**Product brief: wheeled dual-arm humanoid robot**

**Who and why**
- Warehouses and light factories need a helper that takes boxes and parts from shelves and benches built for people. Fixed robot cells don't pay there, because the work moves every week.

**What it must do**
- Carry 10 kg in each hand, lying in the palm: all day with the elbow bent, for short spells at arm's length.
- Pick and place from 500 to 1,600 mm above the floor, with the palm 150 mm beyond the base's front edge.
- Drive at 1 m/s on level floor with both loads held close.
- Cross floor joints and sills of 8 mm.
- Work 6 hours on a charge, from a 48 V battery.

**Size and mass**
- Base at most 660 mm wide and 850 mm long, for doors and aisles.
- At most 1,900 mm tall at its highest, arms down.
- At most 135 kg, for goods lifts and raised floors.

**Fits with**
- Hands and grippers with the ISO 9409-1-31.5-4-M5 pattern. Any hand fits either arm.

**Safety and surroundings**
- Dry, indoor floors, with people close by.
- Stop of category 1 to IEC 60204-1. A raised load must not drop when power goes.

**Volume and money**
- 150 a year.
- Build cost at most 40,000 euros each.
- Tooling at most 150,000 euros in all.

**Who makes it**
- We are a small robot builder with a machine and sheet-metal shop. Fitters assemble with hand tools, and a customer's technician must be able to change a joint on site with the same tools.

# The design

**From low shelf to high shelf**

I start with reach, because it settles the layout. I draw an arm with 260 mm from shoulder to elbow, 270 to the wrist and 177 on to a load in the palm: 707 mm in all. The base's front edge will lie about 405 mm ahead of the shoulder, and the brief wants another 150. At 555 mm forward, the palm moves √(707² − 555²) = 438 mm above or below the shoulder. That covers a band of 876 mm, and the brief asks for 1,100. A fixed shoulder would need a 781 mm arm and would work at full stretch at both ends of the band, just where the arm is weakest. So the shoulder has to travel.

A lifting column is the obvious way. For the low shelf the hip must come down to 533 mm. For the high one 757 would do with a straight arm, but I want 1,020, so that the elbow stays bent. Above a 250 mm deck that leaves 283 mm of closed height for 487 mm of stroke. Two moving stages would overlap by only 40 mm, so it takes three, or a column sunk into the space that the battery needs. A folding leg does it with three like joints and can lean the torso too. With the ankle at 305 mm, a 350 mm shank and a 365 mm thigh, the hip stands at 1,020 straight. With the ankle at 82° and the knee at 150° it comes down to 490. The shoulder lies 405 above the hip.

**Torque, joint by joint**

At arm's length the load asks 10 × 9.81 × 0.707 = 69 N m of the shoulder, and I estimate 26 more for the arm itself: 95. With the upper arm hanging and the forearm level it is 44 + 11 = 55. A size 20 strain-wave gear at 160:1 with a 0.54 N m motor gives 0.7 × 160 × 0.54 = 60 N m all day and 120 at the gear's peak. Size 17 stops at 37, so the first four arm axes get size 20. At the wrist the load asks 17.4 N m and the hand about 2. Size 17 at 100:1 gives 21.

The knee is worst with the thigh level. About 59 kg of upper body and load at 365 mm, plus the thigh, makes about 230 N m. A size 25 gear peaks at 217. Size 32 at 160:1 with a 2.4 N m motor gives 269 all day. Hip and ankle, with both arms level and loaded, need roughly 200 and 225, so they take the same unit. With the torso upright the waist's axis is vertical, so it only accelerates: some 15 kg m² to 90°/s in half a second is 47 N m, against 105 from a size 25.

That makes 18 modules in four sizes, all built alike: crossed-roller output bearing, gear, frameless motor, brake, two encoder rings, drive board. The cost target argues for this. The two smaller motors share brake housing, board and cap, and each housing is a turned piece. Every brake is spring-applied. Through the gear a shoulder's brake holds 0.8 × 160 = 128 N m, more than the 95 it may meet.

**A slim wrist**

The last two axes cross at the wrist's centre, and only one module fits there. The seventh gets the place, and I move the sixth axis's module 92 mm up the forearm and bring its motion down with a crank and a link, both on 26 mm levers. At 45° the lever shortens to 18.4 mm, so the peak 37 N m puts 2.0 kN in the link. It is steel, under a nylon guard. At 45° each way the cradle's lever stops on the frame's fork arm, which runs on 28 mm past the pivot for that. With a shorter arm no metal would stop the hand's swing to the rear before about 141°, and past 90° the link couldn't bring it back.

**Bones and skin**

In the leg, 10 mm plates of 7075 stand on both sides of milled 6061 frames. Each joint has its module on one side and a ball bearing on the other, so the gear's bearing doesn't carry the side loads alone. The arm's brackets, down to the wrist, are milled from 7075. Steel there would be stiffer for its size, but every kilogram in an arm comes off the payload. The torso is two 4 mm laser-cut plates screwed to milled blocks, which is cheap and flat.

For the covers, the tooling limit decides. Moulds go where a shell is large or repeated: chest, back, two halves each for shank and thigh, and one cap used four times. That is seven tools. They open straight, mostly with 1° of draft, and shut across openings at 3°. The small covers come in too many shapes for moulds, so they are sintered in nylon. The hood over the base, 562 × 720 mm, is vacuum-formed over one male tool.

**Keeping the weight over the wheels**

An 8 mm steel plate of about 21 kg is the chassis; here weight helps. Two 165 mm hub motors drive it. At 900°/s they give 1.3 m/s, and 1 m/s² with 135 kg takes 5.6 N m of each one's 10. Four castors and two wheels on a stiff plate would leave a drive wheel hanging over any dip. So each drive wheel shares a rocker with its rear castor, 120 mm ahead of the pivot and 141 behind. A swing of 3° each way gives 13.7 mm between the two. The chassis tilts a little as well, which leaves about 10 mm of usable dip.

The battery, 78 mm high, lies under a bent steel saddle with 84 mm of clear height, and the leg stands on the saddle.

**Leads through the joints**

Leads outside the joints would snag on shelves, so they run through the middle: a 7 mm tube bore in the arm modules, 15 mm in leg and waist. At the arm's sixth axis, whose module sits aside, the lead goes round in a loop. A spare lead for a camera comes out at each wrist too. On the left it is looped and taped; on the right it still hangs free, and must be taped up too before the robot goes near a shelf. Each lead is tied to the module's cap and twists in the straight tube. The leg's trunk is three ready-made lengths whose plugs pass the joints one by one, so that a leg joint can be changed without soldering. The arms' tubes are too narrow for plugs, so their leads get them after threading.

A stop button on the back, safety edges front and rear and the lidar all go to a safety relay. It has the drives ramp down, and after 1.5 s it opens two contactors and cuts the brake supply.

**Putting it together**

Modules are closed and run in on the bench. Then come chassis, wheels and power parts; ankle, shank and knee; skirts, hood and decks; the hip, with the waist's module already on it; torso frame and head; and each arm from the shoulder down. Each length of trunk is plugged in before covers hide its ends. Covers go on with screws. To change the battery, both decks and the rear skirt come off, the hood is raised along the leg and the pack slides out. That is slow. I accept it because the robot is charged in place.

**Against the brief**

- 10 kg with bent elbow, all day: to be tested. On paper it holds while the upper arm hangs. Shoulder and elbow need 55 of 60 N m, the wrist about 19 of 21, the knee 230 of 269. Shoulder, elbow and wrist have less than a tenth in hand. The tool face's pilot and the wrist's stops add about 17 g to each arm, which takes less than 0.1 N m. The changes to thumb and leads below will take more, so these sums must be done again with them.
- 10 kg at arm's length: 95 of 120 N m peak. How long the motors stand it is to be tested.
- 500 to 1,600 mm: met, 447 to 1,863 mm at the leg's ends of travel.
- 1 m/s: the motors give 1.3. Stopping is to be tested, because weight that goes forward comes off the drive wheels. With both arms out and loaded I estimate only 0.7 m/s² before locked wheels slide, so the controller cuts the speed there. It also refuses the farthest loaded leans, which would tip the robot.
- 8 mm sills: missed from a standstill. The drive wheels keep contact over about 10 mm, but with both loads the front castors carry some 720 N and need 0.78 of that as push to climb 8 mm: 560 N, where the tyres grip with about 220. Rolling over on the move is to be tested. The castors must get larger wheels, and before a sill the controller must lean the leg back to bring weight onto the drive wheels. How large and how far has to be worked out; the chassis may have to rise, and the skirts and rockers to leave the wheels room to swivel.
- 6 hours: 48 V × 40 Ah is 1.92 kWh, or 320 W on average. To be tested.
- Base: met, 592 × 750 mm over the safety edges.
- Height: met, 1,723 mm with the leg straight.
- Mass: estimated at 115 kg, to be weighed.
- Tool pattern: met, with bolt circle, bore, pin hole and outer pilot. The pilot is 40 mm across and stands 7 mm proud. A bent 6 mm sheet has no metal for that, so the hand bracket is milled from 6061. Bore, pilot and pin hole are held within 0.05 mm, so that any hand should fit either arm. That isn't shown yet: hand and arm each have that zone, so at worst bore and pin lie 0.05 mm out, which can be more than their play. The hand's pin must be relieved on two sides, and the fit tried.
- Category 1 stop and held loads: missed at the thumb; elsewhere designed in, to be tested. The fingers' worm gears keep their grip, but the thumb's swing has no brake. Its servo must get a self-locking worm stage too. A worm's output lies crosswise, so that servo has to lie across the palm, where the hub sits now. Its place has to be worked out, and the palm may have to grow.
- People close by: not shown for the arms. Edges and lidar are there for the base as it drives, and its stopping is to be tested. How hard an arm can strike or pinch, and how fast it may then move, has to be worked out and measured before release.
- Joint change on site: to be tried in leg and waist, where pieces whose dowel holes are reamed together must stay a pair. Missed in the arms, because their leads need new plugs. Each spare arm module must bring its own lead, threaded and with its plugs on, and the wrist camera's core, now one piece through the whole arm, must get a plug at each board. The brackets and the wrist cap may need wider holes for them, and the camera's picture is to be tested through so many plugs.
- Build cost and tooling: not costed. Both have to be priced for 150 robots a year, with the hood's tool, before release. The shared module parts, the flat torso plates and the limit of seven moulds serve them.

I haven't yet drawn the four changes that this list still asks for, to castors, thumb, arm leads and the hand's pin, into the model that follows. All four hold up its release: the thumb because a load could fall on someone, the others because the brief asks for them.

design.py (build123d, millimetres) builds the pieces and their assembly, and ends with product, the parts list, where each made piece names the folder of its shop programs. Its other words: bodies: what moves as one, the first standing still; joins: how the copies of a body hold; joints: a tree, each at 0 in the pose drawn; stops: copies that meet at the end of a range; loops: pins that close a linkage; couples: gears, screws, belts and cables; rolls: how it runs on the floor; cables: drawn only; order: each copy with the way it comes from, and how far; show: about six seconds of the product at work; along: threaded on before the wire is fixed; yearly: how many are made in a year; spec: the ratings, loads, sizes and flows of such a product; drives: what moves each axis; tools: tool points with their payload; tolerances: datums, sizes and fits that matter, by piece. Part 1 of 5:

FILE: design.py
"""Wheeled dual-arm humanoid: drive base, folding leg, waist, two seven-axis arms with five-finger hands, and a stereo head."""

import math
from bisect import bisect
from collections import defaultdict
from contextlib import contextmanager
from functools import cache
from itertools import accumulate
from types import SimpleNamespace as Sizes

from build123d import *


# ---------------------------------------------------------------- axes
ANKLE_Y, ANKLE_Z = 40, 305
SHANK, THIGH = 350, 365
SHANK_LEAN, THIGH_LEAN = 28, 24  # degrees from upright, forward and back
WAIST_Z, SHOULDER_Z, NECK_Z, HEAD_Z = 122, 405, 497, 560  # above the hip
SHOULDER_X, ARM_SPREAD = 212, 26
ARM1_X = 109  # output face of the first arm axis
ARM3_T, ELBOW_T, ARM5_T, ARM6_T, WRIST_T, TOOL_T = 151, 260, 388, 438, 530, 636  # down the arm from the shoulder
ARM2_OUT, ARM4_OUT, ARM6_OUT, ARM7_OUT = 41, 33, 45, 37  # output faces of the crosswise axes from the arm's middle

# ---------------------------------------------------------------- screws: pitch, clearance hole, counterbore, head, key
METRIC = {2: (0.4, 2.4, 4.4, 3.8, 1.5), 2.5: (0.45, 2.9, 5, 4.5, 2), 3: (0.5, 3.4, 6, 5.5, 2.5), 4: (0.7, 4.5, 8, 7, 3),
          5: (0.8, 5.5, 9.5, 8.5, 4), 6: (1, 6.6, 11, 10, 5), 8: (1.25, 9, 14, 13, 6)}
SINK = 0.2  # a sunk head lies this far under the face
TAPPER, TAPPER_PILOT = 2.9, 2.4
FIT, PRESS, BOND, SLIDE = 0.05, 0.04, 0.04, 0.02  # play of a pilot, interference of a ground shaft in an H7 hub, gap of a bonded seat, play of a sliding ring
PIN_PRESS, DOWEL_TIGHT, DOWEL_FREE = 0.05, -0.02, 0.02  # a pin in a drilled hole in nylon; a dowel's two reamed holes
LEAD_IN = 0.5  # the chamfer at the mouth of a pilot's or a bearing's bore
EDGE_BREAK = 0.3  # the programs take it off the cut edges of decks, skirts and rockers, which are drawn square
BUSH, PIVOT_BUSH, LEAD_BUSH = (8, 10, 5.5, 15), (10, 12, 12, 18), (18, 20, 17, 26)  # flanged bushes: bore, outside, length, flange
FRAME_DOWEL, ARM_DOWEL, TOOL_DOWEL, SPINE_DOWEL = (6, 20), (5, 16), (5, 10), (4, 10)

# ---------------------------------------------------------------- joint modules
BEARINGS = {"6802": (15, 24, 5, 17.9), "6805": (25, 37, 7, 28.8)}  # bore, outside, width, inner ring
# A motor's tail is its brake housing, board and cap, and its rings are its two encoder rings; the two smaller motors share both, the two larger ones only the rings.
MEDIUM = Sizes(name="Medium", tail="Medium", rings="Medium", od=62, stator=50, stack=14, coils=22, air=37, rotor=28, torque=0.54, amperes=5.5, bearing="6802", bore=11, tube=10, tube_wall=1.5, eye=5.5, bundle=4.5,
               seal=(14, 20, 3), wall=2, back=2, brake=(45, 8, 38), brake_screw=(2, 8), hold=0.8, ring=(38, 30), cup=49, cap=6, pcd=56, m=2.5, screws=(16, 10), lead=21, phases=(21, 5.8, 1.2), grams=(110, 52, 62, 10))
SMALL = Sizes(**{**vars(MEDIUM), "name": "Small", "stack": 8, "coils": 16, "torque": 0.3, "amperes": 5.1, "wall": 2.5, "hold": 0.4, "grams": (72, 30, 62, 10)})
WAIST = Sizes(name="Waist", tail="Waist", rings="Large", od=84, stator=70, stack=18, coils=27, air=52, rotor=42, torque=1.25, amperes=7, bearing="6805", bore=19, tube=18, tube_wall=1.5, eye=13.5, bundle=11.4,
              seal=(24, 32, 4), wall=3, back=3, brake=(62, 11, 54), brake_screw=(3, 12), hold=2, ring=(46, 34), cup=68, cap=11, pcd=77, m=3, screws=(20, 12), lead=30.5, phases=(30, 5.8, 1.2), grams=(250, 95, 165, 25))
LARGE = Sizes(name="Large", tail="Large", rings="Large", od=102, stator=85, stack=23, coils=34, air=63, rotor=51, torque=2.4, amperes=10.5, bearing="6805", bore=19, tube=18, tube_wall=1.5, eye=13.5, bundle=11.4,
              seal=(24, 32, 4), wall=4, back=4, brake=(80, 14, 70), brake_screw=(3, 16), hold=4, ring=(46, 34), cup=86, cap=11, pcd=94, m=3, screws=(25, 12), lead=37, phases=(35, 8.5, 1.8), grams=(464, 191, 360, 45))
MOTORS = {motor.name: motor for motor in (SMALL, MEDIUM, WAIST, LARGE)}
COIL_GAP, BRAKE_PILOT, WAVE_ROOM, RING_HUB, RING_H, READ_GAP = 0.5, 1.5, 0.6, 2.5, 3, 1.5
BOARD_T, FILM_T, PHASES_X, POWER_PLUG_Y, CAP_GRIP, TAIL_BUSH, TIE_SCREW, TIE_GRIP = 1.6, 0.5, 1.5, 14.5, 3, 5, 12, 7
RETAINERS, NIP = {"6802": (36, 31, 1, 4), "6805": (49, 44, 1.5, 6)}, 0.15  # behind a front bearing: outside, circle of its M2 screws, thickness, their length; how far a bearing of full width stands proud
TUBE_STEP, RING_GAP = 0.5, 0.6  # the centre tube's two shoulders; from the output's encoder ring to the motor's
LEAD_TIE, TIE_POST = (1.3, 2.5, 0.8), (2.2, 4.5)  # the cable tie on a module's cap: height over the board, width, thickness; its post's thickness and width
# Cup-type strain wave units with a crossed roller output bearing. The mounting face is z = 0, the output looks toward +z.
# Size 17 has the short cup and its lower ratings. The others have the full-length, high-torque cup, whose floor lies in the hollow output flange.
# rated: the permissible average torque. All are the slim build that gear makers supply for robot joints, without a stock unit's wide flange
G17 = Sizes(size=17, ratio=100, rated=27, peak=37, motor=SMALL, od=62, pcd=56, bolts=6, m=3, screw=35, tie=2.5, length=26, race=6, floor=6, teeth=6, spigot=3.5, nose=7,
            out=42, out_pcd=29, out_bolts=6, out_m=4, taps=11, pilot=16, flange=12, grams=430)
G20 = Sizes(size=20, ratio=160, rated=64, peak=120, motor=MEDIUM, od=74, pcd=68, bolts=12, m=3, screw=40, tie=2.5, length=31, race=7, floor=0, teeth=7.5, spigot=1.5, nose=7,
            out=57, out_pcd=34, out_bolts=6, out_m=5, taps=6.5, pilot=20, flange=12, grams=720)
G25 = Sizes(size=25, ratio=120, rated=140, peak=217, motor=WAIST, od=90, pcd=83, bolts=12, m=4, screw=50, tie=2.5, length=36.5, race=9, floor=0, teeth=10, spigot=2, nose=9,
            out=72, out_pcd=44, out_bolts=6, out_m=6, taps=8.5, pilot=26, flange=17, grams=1250)
G32 = Sizes(size=32, ratio=160, rated=281, peak=484, motor=LARGE, od=112, pcd=103, bolts=12, m=5, screw=60, tie=3, length=44.5, race=12, floor=0, teeth=14, spigot=2, nose=11,
            out=89, out_pcd=62, out_bolts=12, out_m=6, taps=10.5, pilot=36, flange=20, grams=2450)
RECESS, RUNNING_GAP, GEAR_EFFICIENCY = 2, 0.5, 0.7

# ---------------------------------------------------------------- base
WALL, THIN_WALL, SEAM = 2.5, 2, 0.3  # covers, small covers, and the gap between two
DRAFT, RIB_T, RIB_PITCH = 1, 1.2, 6.4  # of the moulded covers, degrees; their ribs
SLOPE = math.tan(math.radians(DRAFT))  # the leg's and the torso's sides lean by it
SHUT_OFF = 3  # degrees: the least at which a mould's halves shut on each other across an opening
SHUT_SLOPE = math.tan(math.radians(SHUT_OFF))  # the leg covers' open ends and the armholes' ledges lean by it
POST_DRAFT = 0.6  # degrees, of the torso shells' long screw posts, whose roots stay slim
COVE, ROOT_COVE = 1.5, 1  # radii inside the moulded covers: between two walls, and at the root of a post or a seat
BASE_W, BASE_L, BASE_R, BASE_Y = 562, 720, 125, 10
SKIRT_Z, SKIRT_TOP, SKIRT_T = 30, 167, 3
SKIRT_SEAM = 1.5  # between the two skirts, for what their rolled lengths scatter
SKIRT_SCREWS, SOCKET_SCREWS = (110, 215), (-30, 30)  # from the middle, along each side; beside the charge socket
BUMPER_Z, BUMPER_H, BUMPER_OUT, EDGE_LEAD_X, EDGE_LEAD_IN = 28, 42, 15, -146, 20
BACKING_W, BACKING_FOOT, BACKING_T, BACKING_SCREWS = 280, 42, 4, (-125, -40, 40, 125)  # the steel angle behind each safety edge
DECK_Z, DECK_T, DECK_INSET, DECK_RIM = 247, 3, 72, 28
HOOD_T, HOOD_SLOPE = 2.4, [(0, SKIRT_TOP, 0), (3, 187, 30), (58, DECK_Z, 30), (DECK_INSET + DECK_RIM, DECK_Z, 0)]  # inset, height, blend
PANEL_W, PANEL_INSET, WINDOW_Z, WINDOW = 176, 42, 196, (92, 25, 24)
POSTS = [(x, y) for x in (-196, 196) for y in (-140, 106, 170)]
LIDAR_AT, BUTTON_AT = (160, -228), (-180, 190)
WELL_W, WELL_FRONT, WELL_REAR, WELL_LOOP = 228, -130, 114, (-88, 150)  # the rear, and its notch for the harness
SHROUD_W, SHROUD_FRONT, SHROUD_REAR, SHROUD_H, EAR_R, EAR_X = 268, -222, 113, 23, 74, 150
SHROUD_SCREWS = [(x, y) for x in (-124, 124) for y in (-150, -70)]
CHASSIS_Z, CHASSIS_T, SKIRT_GAP = 100, 8, 0.5  # the plate backs the skirts all round
CASTOR_X, CASTOR_Y = 206, 261  # they swivel well clear of the skirt
CASTORS = [(s * CASTOR_X, BASE_Y + e * CASTOR_Y) for s in (-1, 1) for e in (-1, 1)]
CASTOR = Sizes(d=75, w=25, plate=(77, 67, 2.5), holes=(61.5, 51.5), trail=20, hub=32, axle=8, race=50)
WHEEL_D, WHEEL_W, TRACK, AXLE_D = 165, 50, 450, 14
# On each side a rocker carries the drive wheel and the rear castor, and shares its load between them by its levers alone
PIVOT_Y, PIVOT_Z, ROCK = 130, 76, 3  # its pivot, and its swing each way in degrees
ROCKER_X, ROCKER_Y, ROCKER_Z = (165, 195, 261.5), (-5, 96, 195, 209), (62, 93, 97)  # inside, axle arm, outside; nose, cross bar, riser from and to; underside, top, rear stop
ROCKER_PAD, ROCKER_WINDOW = (170, 242, 312, 12), (166, 246, 187, 316)  # over the castor: sides, end, thickness; the opening for it in the chassis
PIVOT_X, PIVOT_BLOCK, PIVOT_SCREW, LEAD_AT = 219, (60, 36, 36), (10, 80, 8, 13), (150, -75)  # and where a wheel's leads pass the chassis
PIVOT_BOLTS, PIVOT_DOWELS = [(x, y) for x in (-14, 14) for y in (-12, 12)], [(0, -12), (0, 12)]
SADDLE_W, SADDLE_L, SADDLE_TOP, SADDLE_T, SADDLE_BEND, SADDLE_FOOT = 224, 200, 200, 8, 12, 44
SADDLE_BOLTS = [(x, ANKLE_Y + y) for x in (-136, 136) for y in (-80, 0, 80)]

# ---------------------------------------------------------------- leg
BARREL_R, BARREL_PCD, BARREL_BOLTS = 64, 120, 6  # the frames round the leg's modules, and their idlers' screws
PEDESTAL_X, PEDESTAL_NECK, PEDESTAL_FOOT, PEDESTAL_SOLE = 52, 48, 88, 12
PEDESTAL_BOLTS, PEDESTAL_DOWELS = [(x, y) for x in (-36, 0, 36) for y in (-76, 76)], [(-18, -76), (18, 76)]
FRAME_X0, FRAME_X1 = -34, 66  # faces of the thigh frame and the hip block
PLATE_X, PLATE_T, PLATE_R = 86, 10, 42  # side plates
WEB_T0, WEB_T1, WEB_W = 76, 116, 64
WEB_BOLTS = [(y, t) for y in (-22, 22) for t in (WEB_T0 + 9, WEB_T1 - 9)]
BRIDGE_T0, BRIDGE_T1 = 253, 273
BRIDGE_BOLTS, FORK_BOLTS = [(x, y) for x in (-20, 52) for y in (-30, 30)], (-35, -14, 14, 35)
BRIDGE_DOWELS, FORK_DOWELS = [(-20, 0), (52, 0)], [(y, 260) for y in (-24.5, 24.5)]  # the fork's take the hip's torque into the bridge
FORK_COVER_Y, HARNESS_X, HARNESS_NOTCH = 24.5, 102, (7, 263)  # the harness runs outside the side plates; its notch in the fork: half width, top
LEG_X, ANKLE_R, KNEE_R, HIP_R, LEG_EDGE = 110, 68, 71, 70, 7  # over the cheeks; their round ends; the radius of their edges
ANKLE_GAP, KNEE_GAP, HIP_GAP, FORK_BLEND = 54, 74, 80, 10  # inner faces of the cheeks
SHANK_HALF, SHANK_SEAM, THIGH_X, THIGH_HALF, THIGH_FLARE, THIGH_SEAM = 50, 278, 71, 58, (200, 264), 279
SCOOP = [(-70, 94), (-36, 168), (-22, 206), (6, 206), (56, 108)]  # the top of the shank's web, from front to rear
SCOOP_BLENDS, SCOOP_EDGE = (0, 60, 10, 6, 0), 6  # at its corners, and where it meets the cheeks
CAP_R, CAP_H, CAP_SCREWS = 58, 13, (-22, 22)
MODULE_HOLE = LARGE.od + 11  # in the sides of the thigh's and the hip's covers
SHANK_SCREWS, THIGH_SCREWS = (135, 250), (150, 270)  # along the link
HIP_X, COLUMN_R, COLUMN_BLEND, HIP_NECK, HIP_NECK_X = 78, 68.5, 4, 44, 40
# The trunk is three loose strands, which wind round each other where a joint twists them: diameter, and place across and through the bundle
TRUNK_D = 7
TRUNK = [(TRUNK_D, 2.15, 0), (4, -3, -2), (4, -3, 2)]
DROP_D, DROP_Y, HUB_BORE, HUB_WINDOW, WEB_HOLE_Z = 3, 7, 21, (24, 31), 214  # a leg board's two leads, beside the trunk; the ways through an idler hub and the thigh's web
CLIP_H, CLIP_T, CLIP_SCREW, SHANK_CLIPS, FORK_CLIP = 8.4, 1.2, 13.5, (60, 294), 296
COUPLER, COUPLER_PLUGS, COUPLER_SPREAD, COUPLER_TILT = (15, 32, 14), (11, 6, 6), 1.7, 30  # its body; its plugs, and how far the strands fan out to them; its slant
COUPLER_SHEET, COUPLER_DROP, COUPLER_Z = 2, 22, {"thigh": 233, "hip": 117}  # its bracket: thickness, screws to bend, the screws' height on each link

# ---------------------------------------------------------------- torso, heights above the hip
# height, half width of the front facet, its depth, half width, depth of the side's front edge, depth of the back
TORSO = [(143, 72, 76, 88, 52, 76), (150, 80, 85, 98, 58, 82), (165, 84, 92, 105, 61, 86), (213, 90, 104, 118, 64, 92), (280, 57, 121, 131, 66, 99),
         (296, 50, 124, 131, 66, 100), (417, 50, 112, 128, 66, 100), (450, 68, 91, 126, 64, 88), (467, 77, 74, 125, 54, 76), (485, 42, 66, 70, 38, 66)]
ARMHOLE, ARMHOLE_R, TORSO_CROWN = [(125, 296), (113, 378), (119, 452)], 58, 2  # the sides rise to the seam, for draft
WAIST_RING, COLLAR = (79, 74, 127), (63, 56, 497)  # outside radius, radius of the neck that the shells grip, far face
LIGHT_Z, LIGHT, SPEAKER_Z, SPEAKER_SLOT = 375, (5, 40), 438, (52, 4)
SPINE_Y, SPINE_T, WAIST_BLOCK, SHOULDER_BLOCK, NECK_PLATE = 48, 4, (100, 20), (96, 17), (100, 444, 454)
SPINE_WEB = (60, 8, 226, 338)  # the two webs between the spine plates: middle, thickness, bottom, top
CHEST_SCREWS = [(x * s, z) for x, z in ((62, 215), (74, 345)) for s in (-1, 1)]
BACK_SCREWS = [(x * s, z) for x, z in ((42, 175), (76, 305)) for s in (-1, 1)]
STOP_Z, COMPUTER_Z, COMPUTER = 385, 298, (104, 70, 110)

# ---------------------------------------------------------------- head, about its pitch axis
# height, left, right, front, back, fullness
HEAD = [(-19, -60, 60, -58, 60, 3.2), (-4, -65, 65, -76, 68, 3.4), (30, -70, 70, -86, 80, 3.4), (70, -73, 73, -88, 88, 3.2), (104, -71, 71, -82, 82, 3), (137, -60, 60, -66, 68, 2.8)]
CREST = [(84, -30, 30, -76, 76, 4), (110, -29, 29, -74, 74, 4), (143, -26, 26, -62, 64, 4)]
HEAD_SEAM, CHIN, HEAD_EAR = 8, (76, -6), (81, 46, 70)  # the seam behind the axis; the notch's width and top; the ears' reach, radius and height
EYE_X, EYE_Z, EYE_D, VISOR_R, VISOR_FLOOR = 31.5, 70, 27, 20.5, -76
NECK_R, NECK_TOP, NECK_SHEET, FACE_PLATE_Y = 39, 531, 3, -48
SERVO = Sizes(d=52, h=40, out=30, nose=3, pcd=40, out_pcd=22, bore=8)
FACE_SCREWS, SKULL_SCREWS, CAMERA_SCREWS = [(-42, 45), (8, 97)], [(-42, 110), (42, 110), (-50, 28), (50, 28)], (-26, 6)

# ---------------------------------------------------------------- arm
UPPER_ARM, UPPER_SEAM, UPPER_SLOT = (55, 61, 2.8), 133, (77, 49)  # half width, half depth, fullness; the slot's depth inside and outside
UPPER_PLATE, UPPER_RING, UPPER_LUG, UPPER_POSTS = (26, 14), 47, (32, 19.5, -70), [(-40, 12), (40, 12)]  # half width, thickness; radius; half width, inner edge, top
CUFF = [(-207, -44, 44, -44, 44, 2.8), (-157, -52, 52, -50, 50, 2.8), (-134, -55, 55, -60, 60, 2.8)]
CUFF_NOTCH = [(29, -157), (38.5, -181), (39.5, -215)]
CUFF_POST = 8.5
CUFF_REAR = [(20, -217, 0), (34.5, -167, 4), (60, -152, 0), (60, -217, 0)]  # trims its rear edges to a land: to the rear, height, blend
SHOULDER_R, SHOULDER_HALF, SHOULDER_BACK, SHOULDER_BOSS, SHOULDER_PANEL = 41, 39, -38.5, 4, (-84, -46, 29)  # the panel in its front: ends and half height
ELBOW_R, ELBOW_HALF, ELBOW_BACK, ELBOW_END, ELBOW_END_R, ELBOW_LINE = 40, 35, -37, -58.5, 35, -6
ELBOW_NOTCH = [(-ELBOW_HALF, 90), (4, 52), (-8, 32)]  # where the forearm folds in
FOREARM_R, FOREARM_T0, FOREARM_T1, FOREARM_CHEEK = 37.5, 301, 387, (46, 31)
FOREARM_PLATE, FOREARM_RING, FOREARM_POSTS = (27, 10), (35, 33), (20, 11, 26, -46)  # half width, thickness; radius, flats; inner face, from and to, top
WRIST_R, FORK_X, FORK_R, FORK_PLATE_T, CRANK_R, CRANK_T, LINK_T = 35, 39.5, 7.5, 5, 26, 8, 4
WRIST_STOP = (28, 15.5)  # from the wrist's pivot: the end of the frame's fork arm, and the near side of the cradle's lever, which stops on it
PIN_D, PIN_SEAT, LINK_EYE = 6, 3, 8  # the link's pins, how far their shoulders are let in, and the bore for their bushes
THRUST_WASHER, PIVOT_SHIM = (8, 15, 1.5), (8, 14, 0.3)  # under each wrist pivot's head, so that both arms of the fork share a load along the pivots
GUARD = (40, 34, 41.5, 3)  # the wrist guard's section: middle, half width, half depth, fullness
GUARD_TAPER = (30, 70, 33.5)  # its tongue narrows, so that the hand bracket passes it: from and to, down from the sixth axis; half depth beyond
GUARD_RIB = (24.5, 3, 7)  # it stands on the frame with a rib before and behind the crank: from the sixth axis, thickness, half width
GUARD_SIDE = [(78, -34, 0), (58, -36, 6), (48, -21, 6), (9, -20, 6), (9, 11, 6), (56, 24, 8), (62.5, 66, 30), (70, 129, 0), (78, 129, 0)]  # outward, down from the sixth axis, blend
GUARD_TIP = [(45, -40, 0), (45, 20, 0), (22, 120, 20), (7, 135, 0)]  # trims its tip's edges to a land: half width, down from the sixth axis, blend
HAND_PLATE_T, HAND_PLATE_W, HAND_DISC, HAND_BEND, WRIST_CAP_R, WRIST_CAP_TAB, WRIST_CAP_SCREW = 6, 48, 63, 12, 35, 46, 26
HAND_LEAD_SLOT, HAND_LEAD_R, HAND_LEAD_SLANT = (10, 34, 52), 46, 40  # the hand's lead slants through the bracket, and comes out beyond the circle that the cradle's arms sweep
ADAPTER_D, ADAPTER_H, ADAPTER_BORE, COLLAR_H = 56, 26, 46, 5
FLUTES, FLUTE_D, FLUTE_DEPTH, FLUTE_L = 18, 10, 0.7, 21  # round the adapter
TOOL_POSITION = 0.05  # the zone for the tool face's pilot and its pin hole
TOOL_PCD, TOOL_BORE, TOOL_PILOT = 31.5, 20, (40, 7)  # the tool face has the bolt circle, centring bore, pin hole and outer pilot of ISO 9409-1-31.5-4-M5; the pilot's diameter and length

# ---------------------------------------------------------------- hand: x toward its back, y to the rear, z up the arm
PALM = [(-103, -3, 24, -42, 42, 4.5), (-80, -9, 27, -43, 43, 4), (-48, -20, 28, -39, 39, 3), (-18, -24, 26, -28, 28, 2.3), (0, -25, 25, -25, 25, 2)]
KNUCKLE_X, KNUCKLES = 11, {"index": (-30, -113), "middle": (-10, -116), "ring": (10, -113), "little": (30, -113)}
PHALANX, FINGERTIP, THUMB_TIP, FINGER_W, FINGER_R, FINGER_CURL = 42, 56, 36, 17, 9, 4
FINGER_LEVER, FINGER_SERVO = (5.2, 4.7), (14, 9, 46)  # the coupling link's pins from their joints; the servo's case
THUMB_AT, THUMB_ARM, THUMB_Z, THUMB_R = (-14, -31), 25, -50, 11.5
PALM_SCREWS, PALM_CLOCK, HAND_HUB = 36, 90, (16, 20, 34)  # their circle, and the first one's angle; the servos' hub in the palm
THUMB_LEAD_Z, THUMB_GROOVE = -5.5, (4.8, 2.4)  # the thumb's lead wraps round the swing axis in a groove: its floor's radius and its width
KNUCKLE_LEVER, SWING_SHAFT = (16, 2), (6, 4, 14)  # a steel lever's length and thickness; the swing shaft, across its flats, and its length

CUT, KEEP = Mode.SUBTRACT, Mode.INTERSECT


# ================================================================ features that many pieces share
def seat(origin, z, x):
    """A place with its z and x axes given."""
    return Location(Plane(origin, x_dir=x, z_dir=z))


ALONG_X = Plane((0, 0, 0), x_dir=(0, 1, 0), z_dir=(1, 0, 0))  # sketch in y and z
ALONG_Y = Plane((0, 0, 0), x_dir=(1, 0, 0), z_dir=(0, -1, 0))  # sketch in x and z, heights toward -y
UPRIGHT = Plane((0, 0, 0), x_dir=(0, 0, 1), z_dir=(0, 1, 0))  # rows of a loft along z
FLIP = Rot(180, 0, 0)


def circle_of(d, count, start=0):
    return [Rot(0, 0, start + 360 * k / count) * Pos(d / 2, 0, 0) for k in range(count)]


def rod(d, z0, z1, mode=Mode.ADD, at=None):
    """A cylinder from z0 to z1 at each of the places."""
    with Locations(*[place * Pos(0, 0, (z0 + z1) / 2) for place in at or [Pos()]]):
        Cylinder(d / 2, abs(z1 - z0), mode=mode)


def block(x0, x1, y0, y1, z0, z1, mode=Mode.ADD):
    with Locations(((x0 + x1) / 2, (y0 + y1) / 2, (z0 + z1) / 2)):
        Box(abs(x1 - x0), abs(y1 - y0), abs(z1 - z0), mode=mode)


def prism(sketch, h0, h1, mode=Mode.ADD, plane=Plane.XY):
    extrude(plane.offset(min(h0, h1)) * sketch, abs(h1 - h0), dir=plane.z_dir, mode=mode)


def outline(points, radius=0):
    """A polygon; a third number rounds that corner, and a negative one chamfers it."""
    with BuildSketch() as sketch:
        with BuildLine():
            Polyline(*[p[:2] for p in points], close=True)
        make_face()
        for x, y, *own in points:
            if r := own[0] if own else radius:
                corner = sketch.vertices().sort_by_distance((x, y, 0))[0]
                fillet(corner, r) if r > 0 else chamfer(corner, -r)
    return sketch.sketch


def oblong(x0, x1, y0, y1, radius=0):
    return outline([(x0, y0), (x1, y0), (x1, y1), (x0, y1)], radius)


def both_sides(points):
    """The right half of an outline, from the bottom up, and its mirror image."""
    return [*points, *[(-p[0], *p[1:]) for p in points[::-1]]]


def strap(a, ra, b, rb):
    """Two circles and the tangents between them."""
    way, half = math.atan2(b[1] - a[1], b[0] - a[0]), math.acos((ra - rb) / math.dist(a, b))
    on = lambda c, r, turn: (c[0] + r * math.cos(way + turn), c[1] + r * math.sin(way + turn))
    with BuildSketch() as sketch:
        with BuildLine():
            ThreePointArc(on(a, ra, half), on(a, ra, math.pi), on(a, ra, -half))
            Line(on(a, ra, -half), on(b, rb, -half))
            ThreePointArc(on(b, rb, -half), on(b, rb, 0), on(b, rb, half))
            Line(on(b, rb, half), on(a, ra, half))
        make_face()
    return sketch.sketch


def tangent_point(r, foot, reach):
    turn = math.atan2(reach, foot) - math.copysign(math.acos(r / math.hypot(foot, reach)), reach)
    return r * math.cos(turn), r * math.sin(turn)


def keyhole(r, foot, reach):
    """A circle about the origin, with tangents to a foot of that half width at y = reach."""
    x, y = tangent_point(r, foot, reach)
    with BuildSketch() as sketch:
        with BuildLine():
            ThreePointArc((x, y), (0, -math.copysign(r, reach)), (-x, y))
            Polyline(*both_sides([(x, y), (foot, reach)]))
        make_face()
    return sketch.sketch


def half_oval(a, b, n, quarter=False):
    """The half of a full ellipse on the side of b's sign; n = 2 is an ellipse, more is squarer."""
    turns = [math.pi / 2 * k / 6 for k in range(7)]
    reach = [(abs(math.cos(t)) ** n + abs(math.sin(t)) ** n) ** (-1 / n) for t in turns]
    right = [(a * r * math.cos(t), b * r * math.sin(t)) for t, r in zip(turns, reach)]
    with BuildSketch() as sketch:
        with BuildLine():
            Spline(*right, tangents=[(0, b), (-1, 0)])
            if quarter:
                Polyline((0, b), (0, 0), (a, 0))
            else:
                Spline(*[(-x, y) for x, y in right], tangents=[(0, b), (1, 0)])
                Line((-a, 0), (a, 0))
        make_face()
    return sketch.sketch


def turned(points, mode=Mode.ADD):
    """Revolves an outline of radii and heights about z."""
    revolve(Plane.XZ * outline(points), Axis.Z, mode=mode)


def tapped(at, m, depth):
    """Threads into the faces at these places, whose z looks out of the piece."""
    rod(m, -depth, 0, CUT, at)


def bolt_holes(at, m, thickness, sunk=False):
    """Clearance holes from z = 0 to the head's side; counterbored if sunk."""
    rod(METRIC[m][1], 0, thickness, CUT, at)
    if sunk:
        rod(METRIC[m][2], thickness - m - SINK, thickness, CUT, at)


def hollow(room, posts=(), d=10):
    """Takes the room out of a cover, and leaves a screw post from each place out to the wall."""
    add(room.cut(*[Solid.make_cylinder(d / 2, 150, Plane(p)) for p in posts]) if posts else room, mode=CUT)


def post_holes(posts, m=3, grip=2.5, reach=70):
    rod(METRIC[m][1], 0, grip, CUT, posts)
    rod(METRIC[m][2] + 0.4, grip, reach, CUT, posts)


def section(x, y0, y1, z0, z1, n):
    """The outline across X at x. n: 2 an ellipse, 3 full, 6 nearly square."""
    y, z, edges = (y0 + y1) / 2, (z0 + z1) / 2, []
    for high in (z1 - z, z0 - z):
        turns = [k * math.pi / 400 for k in range(401)]
        rise = [abs(math.sin(t)) ** (2 / n) if 0 < k < 400 else 0 for k, t in enumerate(turns)]
        fine = [Vector(x, y + (y1 - y) * math.copysign(abs(math.cos(t)) ** (2 / n), math.cos(t)), z + high * r) for t, r in zip(turns, rise)]
        run = [0, *accumulate((b - a).length for a, b in zip(fine, fine[1:]))]
        spots = [(bisect(run, s := run[-1] * k / 12) - 1, s) for k in range(1, 12)]
        points = [fine[0], *(fine[i] + (fine[i + 1] - fine[i]) * ((s - run[i]) / (run[i + 1] - run[i])) for i, s in spots), fine[-1]]
        ways = [Vector(0, 0, way * high).normalized() * (run[-1] / 12) for way in (1, -1)]
        edges.append(Edge.make_spline(points, ways, parameters=list(range(13)), scale=False))
    return Wire(edges)


def evened(rows, count):
    """Rows at even steps, on curves that pass through the given ones and never overshoot them."""
    steps = [math.hypot(b[0] - a[0], max(abs(v - u) for u, v in zip(a[1:5], b[1:5]))) for a, b in zip(rows, rows[1:])]
    rates = [[(v - u) / h for u, v in zip(a, b)] for a, b, h in zip(rows, rows[1:], steps)]
    slopes = [rates[0], *([2 * p * q / (p + q) if p * q > 0 else 0 for p, q in zip(a, b)] for a, b in zip(rates, rates[1:])), rates[-1]]
    for i in range(count):
        s, k = i * sum(steps) / (count - 1), 0
        while k < len(steps) - 1 and s > steps[k]:
            s, k = s - steps[k], k + 1
        t, h = s / steps[k], steps[k]
        yield [(1 + 2 * t) * (1 - t) ** 2 * a + t * (1 - t) ** 2 * h * p + t * t * (3 - 2 * t) * b + t * t * (t - 1) * h * q for a, b, p, q in zip(rows[k], rows[k + 1], slopes[k], slopes[k + 1])]


def sculpted(rows, wall=0, dome=0):
    """A smooth solid along z through rows (z, x0, x1, y0, y1, n), its top domed over that depth. With wall: the room inside, which runs out of the open ends."""
    near = [(rows[max(k - 1, 0)], rows[min(k + 1, len(rows) - 1)]) for k in range(len(rows))]
    rows = [[r[0], *(r[i] + wall * math.hypot(1, (b[i] - a[i]) / (b[0] - a[0])) * (1 if i % 2 else -1) for i in range(1, 5)), r[5]] for r, (a, b) in zip(rows, near)]
    rows[0][0] -= bool(wall)
    rows[-1][0] += -wall if dome else bool(wall)
    if dome:
        z, *sides, n = rows.pop()
        rows += [[z - (dome - wall) * (1 - math.sqrt(1 - f * f)), *(v * f for v in sides), n] for f in (1, 0.97, 0.87, 0.7, 0.5, 0.3, 0.12)]
    return Solid.make_loft([UPRIGHT * section(*r) for r in evened(rows, 22 if dome else 9)])


def handed(part, side, plane=Plane.YZ):
    return part if side > 0 else mirror(part, plane)


# ================================================================ standard parts
def make_cap_screw(m, length):
    with BuildPart() as screw:
        turned([(0, -length, 0), (m / 2, -length, -0.12 * m), (m / 2, 0, 0), (METRIC[m][3] / 2, 0, 0), (METRIC[m][3] / 2, m, -0.08 * m), (0, m, 0)])
        with BuildSketch(Plane.XY.offset(m)):
            RegularPolygon(METRIC[m][4] / 2, 6, major_radius=False)
        extrude(amount=-0.55 * m, mode=CUT)
    return screw.part


def make_button_screw(m, length):
    with BuildPart() as screw:
        turned([(0, -length), (0.38 * m, -length), (m / 2, 0.12 * m - length), (m / 2, 0), (0.95 * m, 0), (0.95 * m, 0.1 * m), (0.75 * m, 0.35 * m), (0.4 * m, 0.55 * m), (0, 0.55 * m)])
        with BuildSketch(Plane.XY.offset(0.55 * m)):
            RegularPolygon(0.31 * m, 6, major_radius=False)
        extrude(amount=-0.35 * m, mode=CUT)
    return screw.part


def make_tapping_screw(length):
    with BuildPart() as screw:
        turned([(0, -length), (0.3, -length), (TAPPER / 2, 2.3 - length), (TAPPER / 2, 0), (2.75, 0), (2.75, 1.4), (1.8, 2.4), (0, 2.4)])
        block(-1.5, 1.5, -0.35, 0.35, 1.2, 2.4, CUT)
        block(-0.35, 0.35, -1.5, 1.5, 1.2, 2.4, CUT)
    return screw.part


def make_shoulder_screw(d, length, m, thread):
    """The shoulder seats on z = 0."""
    with BuildPart() as screw:
        turned([(0, -thread, 0), (m / 2, -thread, -0.1 * m), (m / 2, 0, 0), (d / 2 - 0.02, 0, 0), (d / 2 - 0.02, length, 0), (0.8 * d, length, 0), (0.8 * d, length + 0.7 * d, -0.4), (0, length + 0.7 * d, 0)])
        with BuildSketch(Plane.XY.offset(length + 0.7 * d)):
            RegularPolygon(d / 4, 6, major_radius=False)
        extrude(amount=-0.4 * d, mode=CUT)
    return screw.part


def make_nut(bore, flats, height):
    with BuildPart() as nut:
        with BuildSketch():
            RegularPolygon(flats / 2, 6, major_radius=False)
            Circle(bore / 2, mode=CUT)
        extrude(amount=height)
    return nut.part


def make_sleeve(bore, outside, length):
    with BuildPart() as sleeve:
        rod(outside, 0, length)
        if bore:
            rod(bore, 0, length, CUT)
    return sleeve.part


def make_bush(bore, outside, length, flange):
    """Its flange seats on z = 0, and its body goes down into the hole."""
    with BuildPart() as bush:
        turned([(bore / 2, 1), (flange / 2, 1), (flange / 2, 0), (outside / 2, 0), (outside / 2, 1 - length), (bore / 2, 1 - length)])
    return bush.part


def make_bearing_ring(name, outer):
    bore, outside, width, split = BEARINGS[name]
    r, rim, rise = split / 2 + 0.05 * outer, (outside if outer else bore) / 2, width / 5
    with BuildPart() as ring:
        turned([(r, 0), (r, width / 2 - rise), (r + rise, width / 2), (r, width / 2 + rise), (r, width), (rim, width, -0.3 * outer), (rim, 0, -0.3 * outer)])
    return ring.part


# ================================================================ joint module
# From the output back: crossed roller bearing, strain wave gear, motor in two ball bearings, brake, two encoder rings, drive board, cap.
def levels(motor):
    """Heights in the motor section, from its face on the gear."""
    stack = -motor.wall - COIL_GAP - (motor.coils - motor.stack) / 2
    rear = -motor.wall - motor.coils - 2 * COIL_GAP - BRAKE_PILOT
    brake = rear - motor.back
    rings = brake - motor.brake[1]
    board = rings - RING_H - READ_GAP
    return Sizes(boss=BEARINGS[motor.bearing][2] + 1 - motor.wall, stack=stack, rear=rear, bearing=brake + 1 + WAVE_ROOM, brake=brake, rings=rings, tail=rings - 1.2,
                 rim=board + FILM_T, board=board, cap=board - BOARD_T)


def gear_of(motor):
    return next(gear for gear in (G17, G20, G25, G32) if gear.motor is motor)


def lip(gear):
    """Thickness of the wall that a module is bolted to."""
    return gear.nose - (1 if gear is G32 else RUNNING_GAP)


def pitch_d(gear):
    return 2.54 * gear.size


def spigot_d(gear):
    return round(pitch_d(gear) + 4)


def journal(motor):
    """The shaft's ends, over which its bearings pass."""
    return BEARINGS[motor.bearing][0] - 0.5


def tube_seat(motor):
    """The centre tube's two ends, in the output flange and in the encoder ring."""
    return motor.tube - 2 * TUBE_STEP


def tube_levels(gear):
    """From the mounting face: the tube's rear end, the encoder ring's shoulder, the flange's shoulder, and the top of the output's pilot."""
    rings = levels(gear.motor).rings - gear.length
    return rings - RING_H - 1, levels(gear.motor).tail - RING_GAP - gear.length, -gear.floor, gear.nose + RECESS


def lead_in(d, place):
    """Chamfers the mouth of a bore that goes in along the place's z."""
    with Locations(place * Pos(0, 0, LEAD_IN / 2)):
        Cone(d / 2 + LEAD_IN, d / 2, LEAD_IN, mode=CUT)


def mount_holes(gear, place, depth=RECESS):
    """The pilot recess, the hole for the output and the sunk bolt circle that take a module. Its lead-in is the chamfer on the module."""
    rod(gear.od + FIT, -depth, 0, CUT, [place])
    rod(gear.out + 1, 0, lip(gear), CUT, [place])
    bolt_holes([place * p for p in circle_of(gear.pcd, gear.bolts)], gear.m, lip(gear), sunk=True)


def output_holes(gear, place, thickness, sunk=False):
    """The pilot hole, which is the cable's way too, and the bolt circle on a module's output."""
    rod(gear.pilot + FIT, 0, thickness, CUT, [place])
    lead_in(gear.pilot + FIT, place)
    bolt_holes([place * p for p in circle_of(gear.out_pcd, gear.out_bolts)], gear.out_m, thickness, sunk)


def tie_screws(gear):
    """Two screws between the mounting bolts hold the reducer on its motor, so that the module is a closed unit."""
    return circle_of(gear.pcd, 2, 180 / gear.bolts)


def raceway(gear, r, rise):
    middle = -gear.race / 2
    return [(r, middle - rise), (r + rise, middle), (r, middle + rise)]


def make_output_bearing(gear):
    r = gear.out / 2 + 0.05
    with BuildPart() as ring:
        turned([(r, -gear.race), *raceway(gear, r, gear.race / 4), (r, 0), (gear.od / 2, 0, -0.5), (gear.od / 2, -gear.race, -0.3)])
        rod(METRIC[gear.m][1], -gear.race, 0, CUT, circle_of(gear.pcd, gear.bolts))
        rod(METRIC[gear.tie][2], -gear.race, 0, CUT, tie_screws(gear))
    return ring.part


def make_output_flange(gear):
    r, bore, top = gear.out / 2, tube_seat(gear.motor) / 2, gear.nose + RECESS
    with BuildPart() as ring:
        turned([(bore, -gear.race), (r, -gear.race), *raceway(gear, r, gear.race / 4), (r, gear.nose, -0.4), (gear.pilot / 2, gear.nose), (gear.pilot / 2, top, -0.4), (bore, top, -0.4)])
        if gear.floor < gear.race:
            rod(pitch_d(gear) + 1.4, -gear.race, -gear.floor, CUT)
        tapped([Pos(0, 0, gear.nose) * p for p in circle_of(gear.out_pcd, gear.out_bolts)], gear.out_m, gear.taps)
    return ring.part


def make_circular_spline(gear):
    r, z0, z1 = pitch_d(gear) / 2, -gear.length, gear.spigot - gear.length
    pilot, relief = spigot_d(gear) / 2, r + 1
    with BuildPart() as ring:
        turned([(pilot, z0), (gear.od / 2, z0, -0.3), (gear.od / 2, -gear.race, -0.3), (max(relief, gear.out / 2 + 0.5), -gear.race), (relief, z1 + gear.teeth + 0.5),
                (r + 0.05, z1 + gear.teeth + 0.5), (r + 0.05, z1), (pilot, z1)])
        rod(METRIC[gear.m][1], z0, -gear.race, CUT, circle_of(gear.pcd, gear.bolts))
        rod(METRIC[gear.tie][1], z0, z0 + TIE_GRIP, CUT, tie_screws(gear))
        rod(METRIC[gear.tie][2], z0 + TIE_GRIP, -gear.race, CUT, tie_screws(gear))
    return ring.part


def seal_z(gear):
    """The floor of the seal's pocket in the cup's boss."""
    return -gear.floor - 2


def make_flexspline(gear):
    r, top, rim, (_, pocket, width) = pitch_d(gear) / 2, -gear.floor, gear.spigot - gear.length + 0.5, gear.motor.seal
    bore, boss, low = gear.motor.tube / 2 + 0.5, 0.62 * r, seal_z(gear) - width
    with BuildPart() as cup:
        turned([(bore, top), (boss, top), (boss, top - 0.7), (r, top - 0.7, -1), (r, rim), (r - 0.6, rim), (r - 0.6, top - 1.3, -0.7), (boss, top - 1.3), (boss, low),
                (pocket / 2, low), (pocket / 2, seal_z(gear)), (bore, seal_z(gear))])
    return cup.part


def make_shaft_seal(shaft, outside, width):
    """Runs on the motor shaft's nose, and keeps the gear's grease out of the hollow shaft, the brake and the encoders."""
    r = shaft / 2
    with BuildPart() as seal:
        turned([(outside / 2, 0), (outside / 2, -width), (outside / 2 - 0.8, -width), (outside / 2 - 0.8, -0.8), (r + 1.2, -0.8), (r + 1.2, -width), (r + 0.5, -width), (r - 0.1, 0.8 - width), (r + 0.5, 0)])
    return seal.part


def plug_levels(gear):
    """The wave generator's two faces and the end of its hub, from the motor's face."""
    return gear.spigot + 0.5, gear.spigot + 0.5 + gear.teeth, max(levels(gear.motor).boss + 0.5 + 8, gear.spigot + 0.5 + gear.teeth)


def make_wave_generator(gear):
    """Its collar is pressed home on the front bearing's inner ring, which it clamps against the shaft's shoulder."""
    r, (z0, z1, hub), motor = pitch_d(gear) / 2 - 0.65, [z - gear.length for z in plug_levels(gear)], gear.motor
    boss, (_, race, _, collar) = levels(motor).boss - gear.length, BEARINGS[motor.bearing]
    with BuildPart() as plug:
        rod(2 * r, z0, z1)
        rod(journal(motor) + 7, z0, hub)
        turned([(0.8 * r, z0), (0.9 * r, z0), (0.9 * r, z0 + 1.5), (0.8 * r, z0 + 1.5)], CUT)  # between the races of its thin bearing
        rod(race + 5, -gear.length, boss + 0.5, CUT)  # over the boss of the motor's front bearing
        rod(collar - 0.6, boss - 1, hub)
        rod(journal(motor), -gear.length, hub, CUT)
    return plug.part


def housing_screws(motor):
    """The brake housing's own screws, from its rim; the cap's lie between them."""
    return [Pos(0, 0, levels(motor).rear) * FLIP * p for p in circle_of(motor.pcd, 3, 60)]


def retainer_screws(bearing):
    return circle_of(RETAINERS[bearing][1], 3, 90)


def make_bearing_retainer(bearing):
    """Clamps the front bearing's outer ring against the housing's lip, so that the shaft takes the wave generator's thrust both ways."""
    outside, _, t, _ = RETAINERS[bearing]
    with BuildPart() as ring:
        rod(outside, 0, t)
        rod(BEARINGS[bearing][1] - 3, 0, t, CUT)
        bolt_holes(retainer_screws(bearing), 2, t)
    return ring.part


def make_motor_housing(gear):
    """The front bearing's seat is M6, a light press in aluminium."""
    motor, z = gear.motor, levels(gear.motor)
    race, stator, pilot = (BEARINGS[motor.bearing][1] - 0.01) / 2, (motor.stator + BOND) / 2, (spigot_d(gear) - FIT) / 2
    boss = [(race + 2, z.boss, -0.3), (race + 2, gear.spigot)] if z.boss > gear.spigot else []
    step = [(gear.od / 2, -gear.flange, -0.5), (motor.od / 2, -gear.flange)] if gear.od > motor.od else []
    with BuildPart() as housing:
        turned([(race - 1.5, z.boss), *boss, (pilot, gear.spigot, -0.5), (pilot, 0), (gear.od / 2, 0, -0.3), *step, (motor.od / 2, z.rear, -0.3), (stator, z.rear, -0.5),
                (stator, z.stack), (stator - 1.2, z.stack), (stator - 1.2, NIP - motor.wall), (race, NIP - motor.wall, -0.4), (race, z.boss - 1), (race - 1.5, z.boss - 1)])
        tapped(circle_of(gear.pcd, gear.bolts), gear.m, gear.flange - 3)
        tapped(tie_screws(gear), gear.tie, TIE_SCREW - TIE_GRIP + 2.5)
        tapped(housing_screws(motor), motor.m, 3 * motor.m)
        tapped([Pos(0, 0, -motor.wall) * FLIP * p for p in retainer_screws(motor.bearing)], 2, motor.wall + gear.spigot)
    return housing.part


def make_stator(motor):
    z, end = levels(motor).stack, (motor.coils - motor.stack) / 2
    r0, r1, low = motor.air / 2, motor.stator / 2, z - motor.stack
    with BuildPart() as stator:
        turned([(r0, z), (r0 + 1.3, z), (r0 + 1.3, z + end, -1), (r1 - 1.5, z + end, -1), (r1 - 1.5, z), (r1, z), (r1, low), (r1 - 1.5, low), (r1 - 1.5, low - end, -1), (r0 + 1.3, low - end, -1), (r0 + 1.3, low), (r0, low)])
    return stator.part


def make_rotor(motor):
    z = levels(motor).stack
    with BuildPart() as rotor:
        rod(motor.air - 1, z - motor.stack, z)
        rod(motor.rotor, z - motor.stack, z, CUT)
    return rotor.part


def make_motor_shaft(motor):
    """From the front: the nose in the seal, the wave generator's seat, a bearing, the rotor's drum, a bearing, the seat of the brake's hub."""
    z, gear, (bore, _, width, collar) = levels(motor), gear_of(motor), BEARINGS[motor.bearing]
    front, hub, nose, end = gear.length + seal_z(gear) - 0.5, plug_levels(gear)[2], motor.seal[0] / 2, (journal(motor) + PRESS) / 2
    race, drum, rear, low, bush = bore / 2 + 0.005, (motor.rotor - BOND) / 2, z.bearing + width, z.stack - motor.stack, motor.tube / 2 + 1
    with BuildPart() as shaft:
        turned([(motor.bore / 2, front), (nose, front, -0.5), (nose, hub), (end, hub), (end, z.boss - 1.2), (race, z.boss - 1.2), (race, -motor.wall), (collar / 2 - 0.3, -motor.wall), (collar / 2 - 0.3, z.stack + 1),
                (drum + 1, z.stack + 1), (drum + 1, z.stack), (drum, z.stack), (drum, low, -0.3), (collar / 2 - 0.3, low), (collar / 2 - 0.3, rear),
                (race, rear), (race, z.brake), (end, z.brake), (end, z.tail, -0.3), (bush, z.tail, -0.3), (bush, z.tail + TAIL_BUSH), (motor.bore / 2, z.tail + TAIL_BUSH)])
    return shaft.part


def cap_screws(motor):
    return circle_of(motor.pcd, 3)


def make_brake_housing(motor):
    """The rear bearing slides in it, on a wave washer."""
    z, (_, race, width, _) = levels(motor), BEARINGS[motor.bearing]
    race, pilot, hub, face = (race + SLIDE) / 2, (motor.stator - FIT) / 2, z.bearing + width, z.rear + BRAKE_PILOT
    with BuildPart() as housing:
        turned([(race - 2, z.brake), (motor.cup / 2, z.brake), (motor.cup / 2, z.rim, -0.3), (motor.od / 2, z.rim, -0.3), (motor.od / 2, z.rear, -0.3), (pilot, z.rear), (pilot, face, -0.4),
                (race + 2, face), (race + 2, hub), (race, hub, -0.4), (race, z.brake + 1), (race - 2, z.brake + 1)])
        bolt_holes(housing_screws(motor), motor.m, z.rear - z.rim, sunk=True)
        tapped([Pos(0, 0, z.rim) * FLIP * p for p in cap_screws(motor)], motor.m, 3 * motor.m + 1)
        rod(motor.brake_screw[0], z.brake, face, CUT, circle_of(motor.brake[2], 3))
        rod(4.5, z.brake, face, CUT, circle_of(2 * motor.lead, 1, -90))  # the motor's leads
    return housing.part


def make_wave_washer(name):
    race = BEARINGS[name][1]
    return make_sleeve(race - 4, race - 0.4, WAVE_ROOM + 0.2)


def brake_grip(motor):
    return motor.brake_screw[1] - motor.back - BRAKE_PILOT + 0.3


def make_brake(motor):
    """Coil, springs, armature and end plate, round the disc."""
    z, (d, _, pcd), m = levels(motor), motor.brake, motor.brake_screw[0]
    with BuildPart() as brake:
        rod(d, z.rings, z.brake)
        rod(journal(motor) + 4.6, z.rings, z.brake, CUT)
        rod(pcd - 4.5, z.brake - 2.7, z.brake - 1, CUT)
        rod(METRIC[m][1], z.rings, z.brake, CUT, circle_of(pcd, 3))
        rod(METRIC[m][2], z.rings, z.brake - brake_grip(motor), CUT, circle_of(pcd, 3))
        block(-2.4, 2.4, -d, 2.4 - motor.lead, z.rings, z.brake, CUT)
    return brake.part


def make_brake_disc(motor):
    z = levels(motor)
    with BuildPart() as disc:
        rod(journal(motor) + 4, z.rings + RING_HUB, z.brake)
        rod(motor.brake[2] - 5, z.brake - 2.6, z.brake - 1.1)
        rod(journal(motor), z.rings, z.brake, CUT)
    return disc.part

def make_motor_ring(motor):
    """A many-poled track on a steel carrier, which screens it from the output's ring. The brake's face is z = 0."""
    r, bore = motor.ring[0] / 2, journal(motor) / 2 + BOND
    with BuildPart() as ring:
        turned([(bore, RING_HUB), (journal(motor) / 2 + 2, RING_HUB), (journal(motor) / 2 + 2, -0.3), (r, -0.3), (r, -RING_H), (r - 2.5, -RING_H), (r - 2.5, -1.2), (bore, -1.2)])
    return ring.part


def make_output_ring(motor):
    """Two tracks, of 32 and 31 pole pairs, whose difference gives the absolute angle. The brake's face is z = 0."""
    with BuildPart() as ring:
        rod(motor.ring[1], -RING_H, levels(motor).tail - levels(motor).rings - RING_GAP)
        rod(motor.tube + 3, -RING_H - 1, -RING_H)
        rod(tube_seat(motor), -RING_H - 1, 0, CUT)
    return ring.part


def make_centre_tube(gear):
    """One shoulder stops on the output flange, and the encoder ring on the other, which sets the ring's height."""
    motor, (rear, ring, flange, front) = gear.motor, tube_levels(gear)
    r, end, bore = (motor.tube - FIT) / 2, (tube_seat(motor) - BOND) / 2, motor.tube / 2 - motor.tube_wall
    with BuildPart() as tube:
        turned([(bore, rear), (end, rear, -0.3), (end, ring), (r, ring), (r, flange), (end, flange), (end, front, -0.3), (bore, front)])
    return tube.part


def make_insulating_ring(motor):
    """Between the brake housing's rim and the board."""
    with BuildPart() as film:
        rod(motor.od, 0, FILM_T)
        rod(motor.cup - 1, 0, FILM_T, CUT)
        rod(motor.m + 0.2, 0, FILM_T, CUT, cap_screws(motor))
    return film.part


def make_drive_board(motor):
    with BuildPart() as board:
        rod(motor.od, 0, BOARD_T)
        rod(motor.tube + 1, 0, BOARD_T, CUT)
        rod(motor.m + 0.2, 0, BOARD_T, CUT, cap_screws(motor))
        y, pitch, wire = motor.phases
        rod(wire, 0, BOARD_T, CUT, [Pos(PHASES_X + k * pitch, y) for k in (-1, 0, 1)])
    return board.part


def make_module_cap(motor):
    """Its eye is narrower than the turning centre tube, and keeps the lead off the tube's rim; the lead is tied to the post over it, so no twist reaches a plug."""
    screws, r, slot = cap_screws(motor), motor.od / 2, {"Medium": 13, "Waist": 17, "Large": 23}[motor.name]
    with BuildPart() as cap:
        turned([(0, motor.cap), (r, motor.cap, -1.2), (r, 0), (r - 1.5, 0), (r - 1.5, motor.cap - 1.2, -0.8), (0, motor.cap - 1.2)])
        rod(9, 0, motor.cap - 1, at=screws)
        rod(motor.od + 0.01, 0, motor.cap, KEEP)
        rod(METRIC[motor.m][1], 0, CAP_GRIP, CUT, screws)
        for screw in screws:
            prism(strap((0, 0), METRIC[motor.m][2] / 2 + 0.1, (8, 0), METRIC[motor.m][2] / 2 + 0.1), CAP_GRIP, motor.cap, CUT, Plane(screw))
        prism(oblong(-motor.od, motor.tube / 2 + 2, -slot, slot, slot - 1), 0, motor.cap, CUT)  # the plugs and the cables' way
        turned([(motor.eye / 2, -BOARD_T, 0.8), (motor.tube / 2 + 0.3, -BOARD_T, -0.3), (motor.tube / 2 + 0.3, 1), (motor.eye / 2, 1, 0.8)])
        block(motor.bundle / 2, motor.bundle / 2 + TIE_POST[0], -TIE_POST[1] / 2, TIE_POST[1] / 2, 0, motor.cap)
        block(motor.bundle / 2, motor.tube / 2 + 3, -TIE_POST[1] / 2, TIE_POST[1] / 2, motor.cap - 1.5, motor.cap)
    return cap.part


def make_lead_tie(motor):
    """Drawn pulled tight round the lead and the cap's post, its tail cut off."""
    (z, width, t), r, y = LEAD_TIE, motor.bundle / 2, TIE_POST[1] / 2
    along = Plane.XY.rotated((0, 0, -90))
    with BuildPart() as tie:
        prism(keyhole(r + t, y + t, r + TIE_POST[0] + t), z, z + width, plane=along)
        block(-r - 3, -r, -2, 2, z, z + width + 1)  # its head
        prism(keyhole(r, y, r + TIE_POST[0]), z, z + width, CUT, along)
    return tie.part


# ================================================================ base
CHASSIS_TOP, DECK_TOP = CHASSIS_Z + CHASSIS_T, DECK_Z + DECK_T
BASE_FRONT = BASE_Y - BASE_L / 2
PANEL_SCREWS = [Pos(x, BASE_FRONT + 62, CHASSIS_TOP) for x in (-66, 66)]
SKIRT_SEATS = [seat((s * (BASE_W / 2 - SKIRT_T), BASE_Y + e * y, CHASSIS_Z + CHASSIS_T / 2), (s, 0, 0), (0, 1, 0)) for e in (-1, 1) for s in (-1, 1) for y in SKIRT_SCREWS]
SOCKET_SEATS = [seat((x, BASE_Y + BASE_L / 2 - SKIRT_T, CHASSIS_Z + CHASSIS_T / 2), (0, 1, 0), (1, 0, 0)) for x in SOCKET_SCREWS]
BASE_ENDS = {end: Pos(0, BASE_Y) * Rot(0, 0, 90 + 90 * end) for end in (-1, 1)}
BACKING_SEATS = [Pos(x, SKIRT_T + BACKING_FOOT - 12 - BASE_L / 2, CHASSIS_Z) * FLIP for x in BACKING_SCREWS]
EDGE_LEAD_HOLE = Pos(EDGE_LEAD_X, EDGE_LEAD_IN - BASE_L / 2, CHASSIS_TOP)
SOCKET_SEAT = seat((0, BASE_Y + BASE_L / 2, 136), (0, 1, 0), (1, 0, 0))
# In the rear skirt: place, then head, height, neck and depth
REAR_PARTS = {"Charge socket": (SOCKET_SEAT, (31, 5, 23.8, 20)), "Battery key switch": (SOCKET_SEAT * Pos(60, 0), (22, 4, 19, 30)), "Release button": (SOCKET_SEAT * Pos(-60, 0), (19, 3, 16, 28))}
# Bought units on the chassis: their middles, size, screw, grams
UNITS = {"Battery": ([(0, 70)], (190, 320, 78), 5, 9500), "Wheel drive": ([(85, -162)], (150, 80, 36), 4, 520), "Converter": ([(116, -270)], (60, 74, 32), 4, 420),
         "Contactor": ([(-65, -180), (-18, -180)], (44, 50, 58), 4, 330), "Safety relay": ([(-112, -268)], (40, 80, 60), 4, 190), "Fuse box": ([(-125, -160)], (70, 34, 36), 4, 140),
         "Brake chopper": ([(-5, -249)], (110, 26, 30), 4, 260)}


def footprint(inset):
    return oblong(inset - BASE_W / 2, BASE_W / 2 - inset, BASE_FRONT + inset, BASE_FRONT + BASE_L - inset, BASE_R - inset)


def unit_feet(name):
    (w, l, _), xs = UNITS[name][1], (-1, 1) if name == "Battery" else (0,)
    return [Pos(s * (w / 2 - 25), e * (l / 2 + 7), 0) for s in xs for e in (-1, 1)]


def castor_holes():
    return [Pos(s * CASTOR.holes[0] / 2, e * CASTOR.holes[1] / 2, 0) for s in (-1, 1) for e in (-1, 1)]


def castor_place(x, y):
    return Pos(x, y, CHASSIS_Z) * Rot(0, 0, -90)


def make_chassis():
    """Steel plate that carries everything, and keeps the weight low."""
    with BuildPart() as plate:
        prism(footprint(SKIRT_T + SKIRT_GAP), CHASSIS_Z, CHASSIS_TOP)
        for y in [BASE_Y + e * y for e in (-1, 1) for y in SKIRT_SCREWS]:
            block(SKIRT_T - BASE_W / 2, BASE_W / 2 - SKIRT_T, y - 10, y + 10, CHASSIS_Z, CHASSIS_TOP)
        block(-BACKING_W / 2, BACKING_W / 2, BASE_FRONT + SKIRT_T, BASE_FRONT + BASE_L - SKIRT_T, CHASSIS_Z, CHASSIS_TOP)
        for s in (-1, 1):
            prism(oblong(s * (TRACK - WHEEL_W - 10) / 2, s * (TRACK + WHEEL_W + 10) / 2, BASE_Y - 88, BASE_Y + 88, 8), CHASSIS_Z, CHASSIS_TOP, CUT)
            prism(oblong(s * ROCKER_WINDOW[0], s * ROCKER_WINDOW[1], *ROCKER_WINDOW[2:], 4), CHASSIS_Z, CHASSIS_TOP, CUT)
            bolt_holes([Pos(s * PIVOT_X + x, PIVOT_Y + y, CHASSIS_Z) for x, y in PIVOT_BOLTS], 6, CHASSIS_T)
            rod(ARM_DOWEL[0] + DOWEL_FREE, CHASSIS_Z, CHASSIS_TOP, CUT, [Pos(s * PIVOT_X + x, PIVOT_Y + y) for x, y in PIVOT_DOWELS])
            rod(LEAD_BUSH[1], CHASSIS_Z, CHASSIS_TOP, CUT, [Pos(s * LEAD_AT[0], LEAD_AT[1])])
        rod(8, CHASSIS_Z, CHASSIS_TOP, CUT, [Pos(x, y) for x, y in SADDLE_BOLTS])
        rod(6, -1, CHASSIS_T, CUT, [castor_place(x, y) * p for x, y in CASTORS if y < BASE_Y for p in castor_holes()])
        rod(METRIC[5][1], CHASSIS_Z, CHASSIS_TOP, CUT, [Pos(x, y) for x, y in POSTS])
        for name, (middles, _, m, _) in UNITS.items():
            rod(m, CHASSIS_Z, CHASSIS_TOP, CUT, [Pos(*middle) * p for middle in middles for p in unit_feet(name)])
        for end in BASE_ENDS.values():
            tapped([end * p for p in BACKING_SEATS], 6, CHASSIS_T)
            rod(BUSH[1], -CHASSIS_T, 0, CUT, [end * EDGE_LEAD_HOLE])
        tapped(PANEL_SCREWS, 4, CHASSIS_T)
        tapped(SKIRT_SEATS + SOCKET_SEATS, 4, 12)
    return plate.part


def make_edge_backing():
    """A steel angle under each end of the chassis, which takes a push on the safety edge."""
    y, t = SKIRT_T - BASE_L / 2, BACKING_T
    with BuildPart() as angle:
        prism(outline([(y, SKIRT_Z), (y + t, SKIRT_Z), (y + t, CHASSIS_Z - t, t), (y + BACKING_FOOT, CHASSIS_Z - t), (y + BACKING_FOOT, CHASSIS_Z), (y, CHASSIS_Z, 2 * t)]), -BACKING_W / 2, BACKING_W / 2, plane=ALONG_X)
        bolt_holes(BACKING_SEATS, 6, t)
    return angle.part


def make_unit(name):
    (w, l, h), m = UNITS[name][1:3]
    with BuildPart() as case:
        prism(oblong(-w / 2, w / 2, -l / 2, l / 2, 4), 0, h)
        prism(oblong(-w / 2, w / 2, -l / 2 - 14, l / 2 + 14, 4), 0, 3)
        bolt_holes(unit_feet(name), m, 3)
    return case.part


def make_castor_plate():
    length, width, t = CASTOR.plate
    with BuildPart() as plate:
        prism(oblong(-length / 2, length / 2, -width / 2, width / 2, 6), -t, 0)
        bolt_holes([Pos(0, 0, -t) * p for p in castor_holes()], 6, t)
        turned([(0, -t), (18, -t), (23, -6.9), (5, -6.9), (5, -14.1), (7, -14.1), (7, -16), (0, -16)])  # upper race and king pin
    return plate.part


def make_castor_fork():
    axle, half = (-CASTOR.trail, CASTOR.d / 2 - CHASSIS_Z), CASTOR.hub / 2
    with BuildPart() as fork:
        prism(strap((0, -16), CASTOR.race / 2, axle, 10), -half - 2.5, half + 2.5, plane=ALONG_Y)
        block(-60, 60, -30, 30, -11.5, 20, CUT)
        block(-60, 60, -half, half, -CHASSIS_Z, -14, CUT)
        rod(CASTOR.race, -11.5, -7)
        rod(10.2, -14, -7, CUT)
        rod(CASTOR.axle, -half - 3.5, half + 3.5, at=[seat((axle[0], 0, axle[1]), (0, 1, 0), (1, 0, 0))])
    return fork.part


def make_castor_wheel():
    r, w, hub, bore = CASTOR.d / 2, CASTOR.w / 2, CASTOR.hub / 2 - 0.2, CASTOR.axle / 2 + 0.1
    with BuildPart() as wheel:
        turned([(bore, -hub), (9, -hub), (9, -5), (25, -5), (28, -w), (r, -w, 4), (r, w, 4), (28, w), (25, 5), (9, 5), (9, hub), (bore, hub)])
    return wheel.part


AXLE_REACH = TRACK / 2 - ROCKER_X[0]
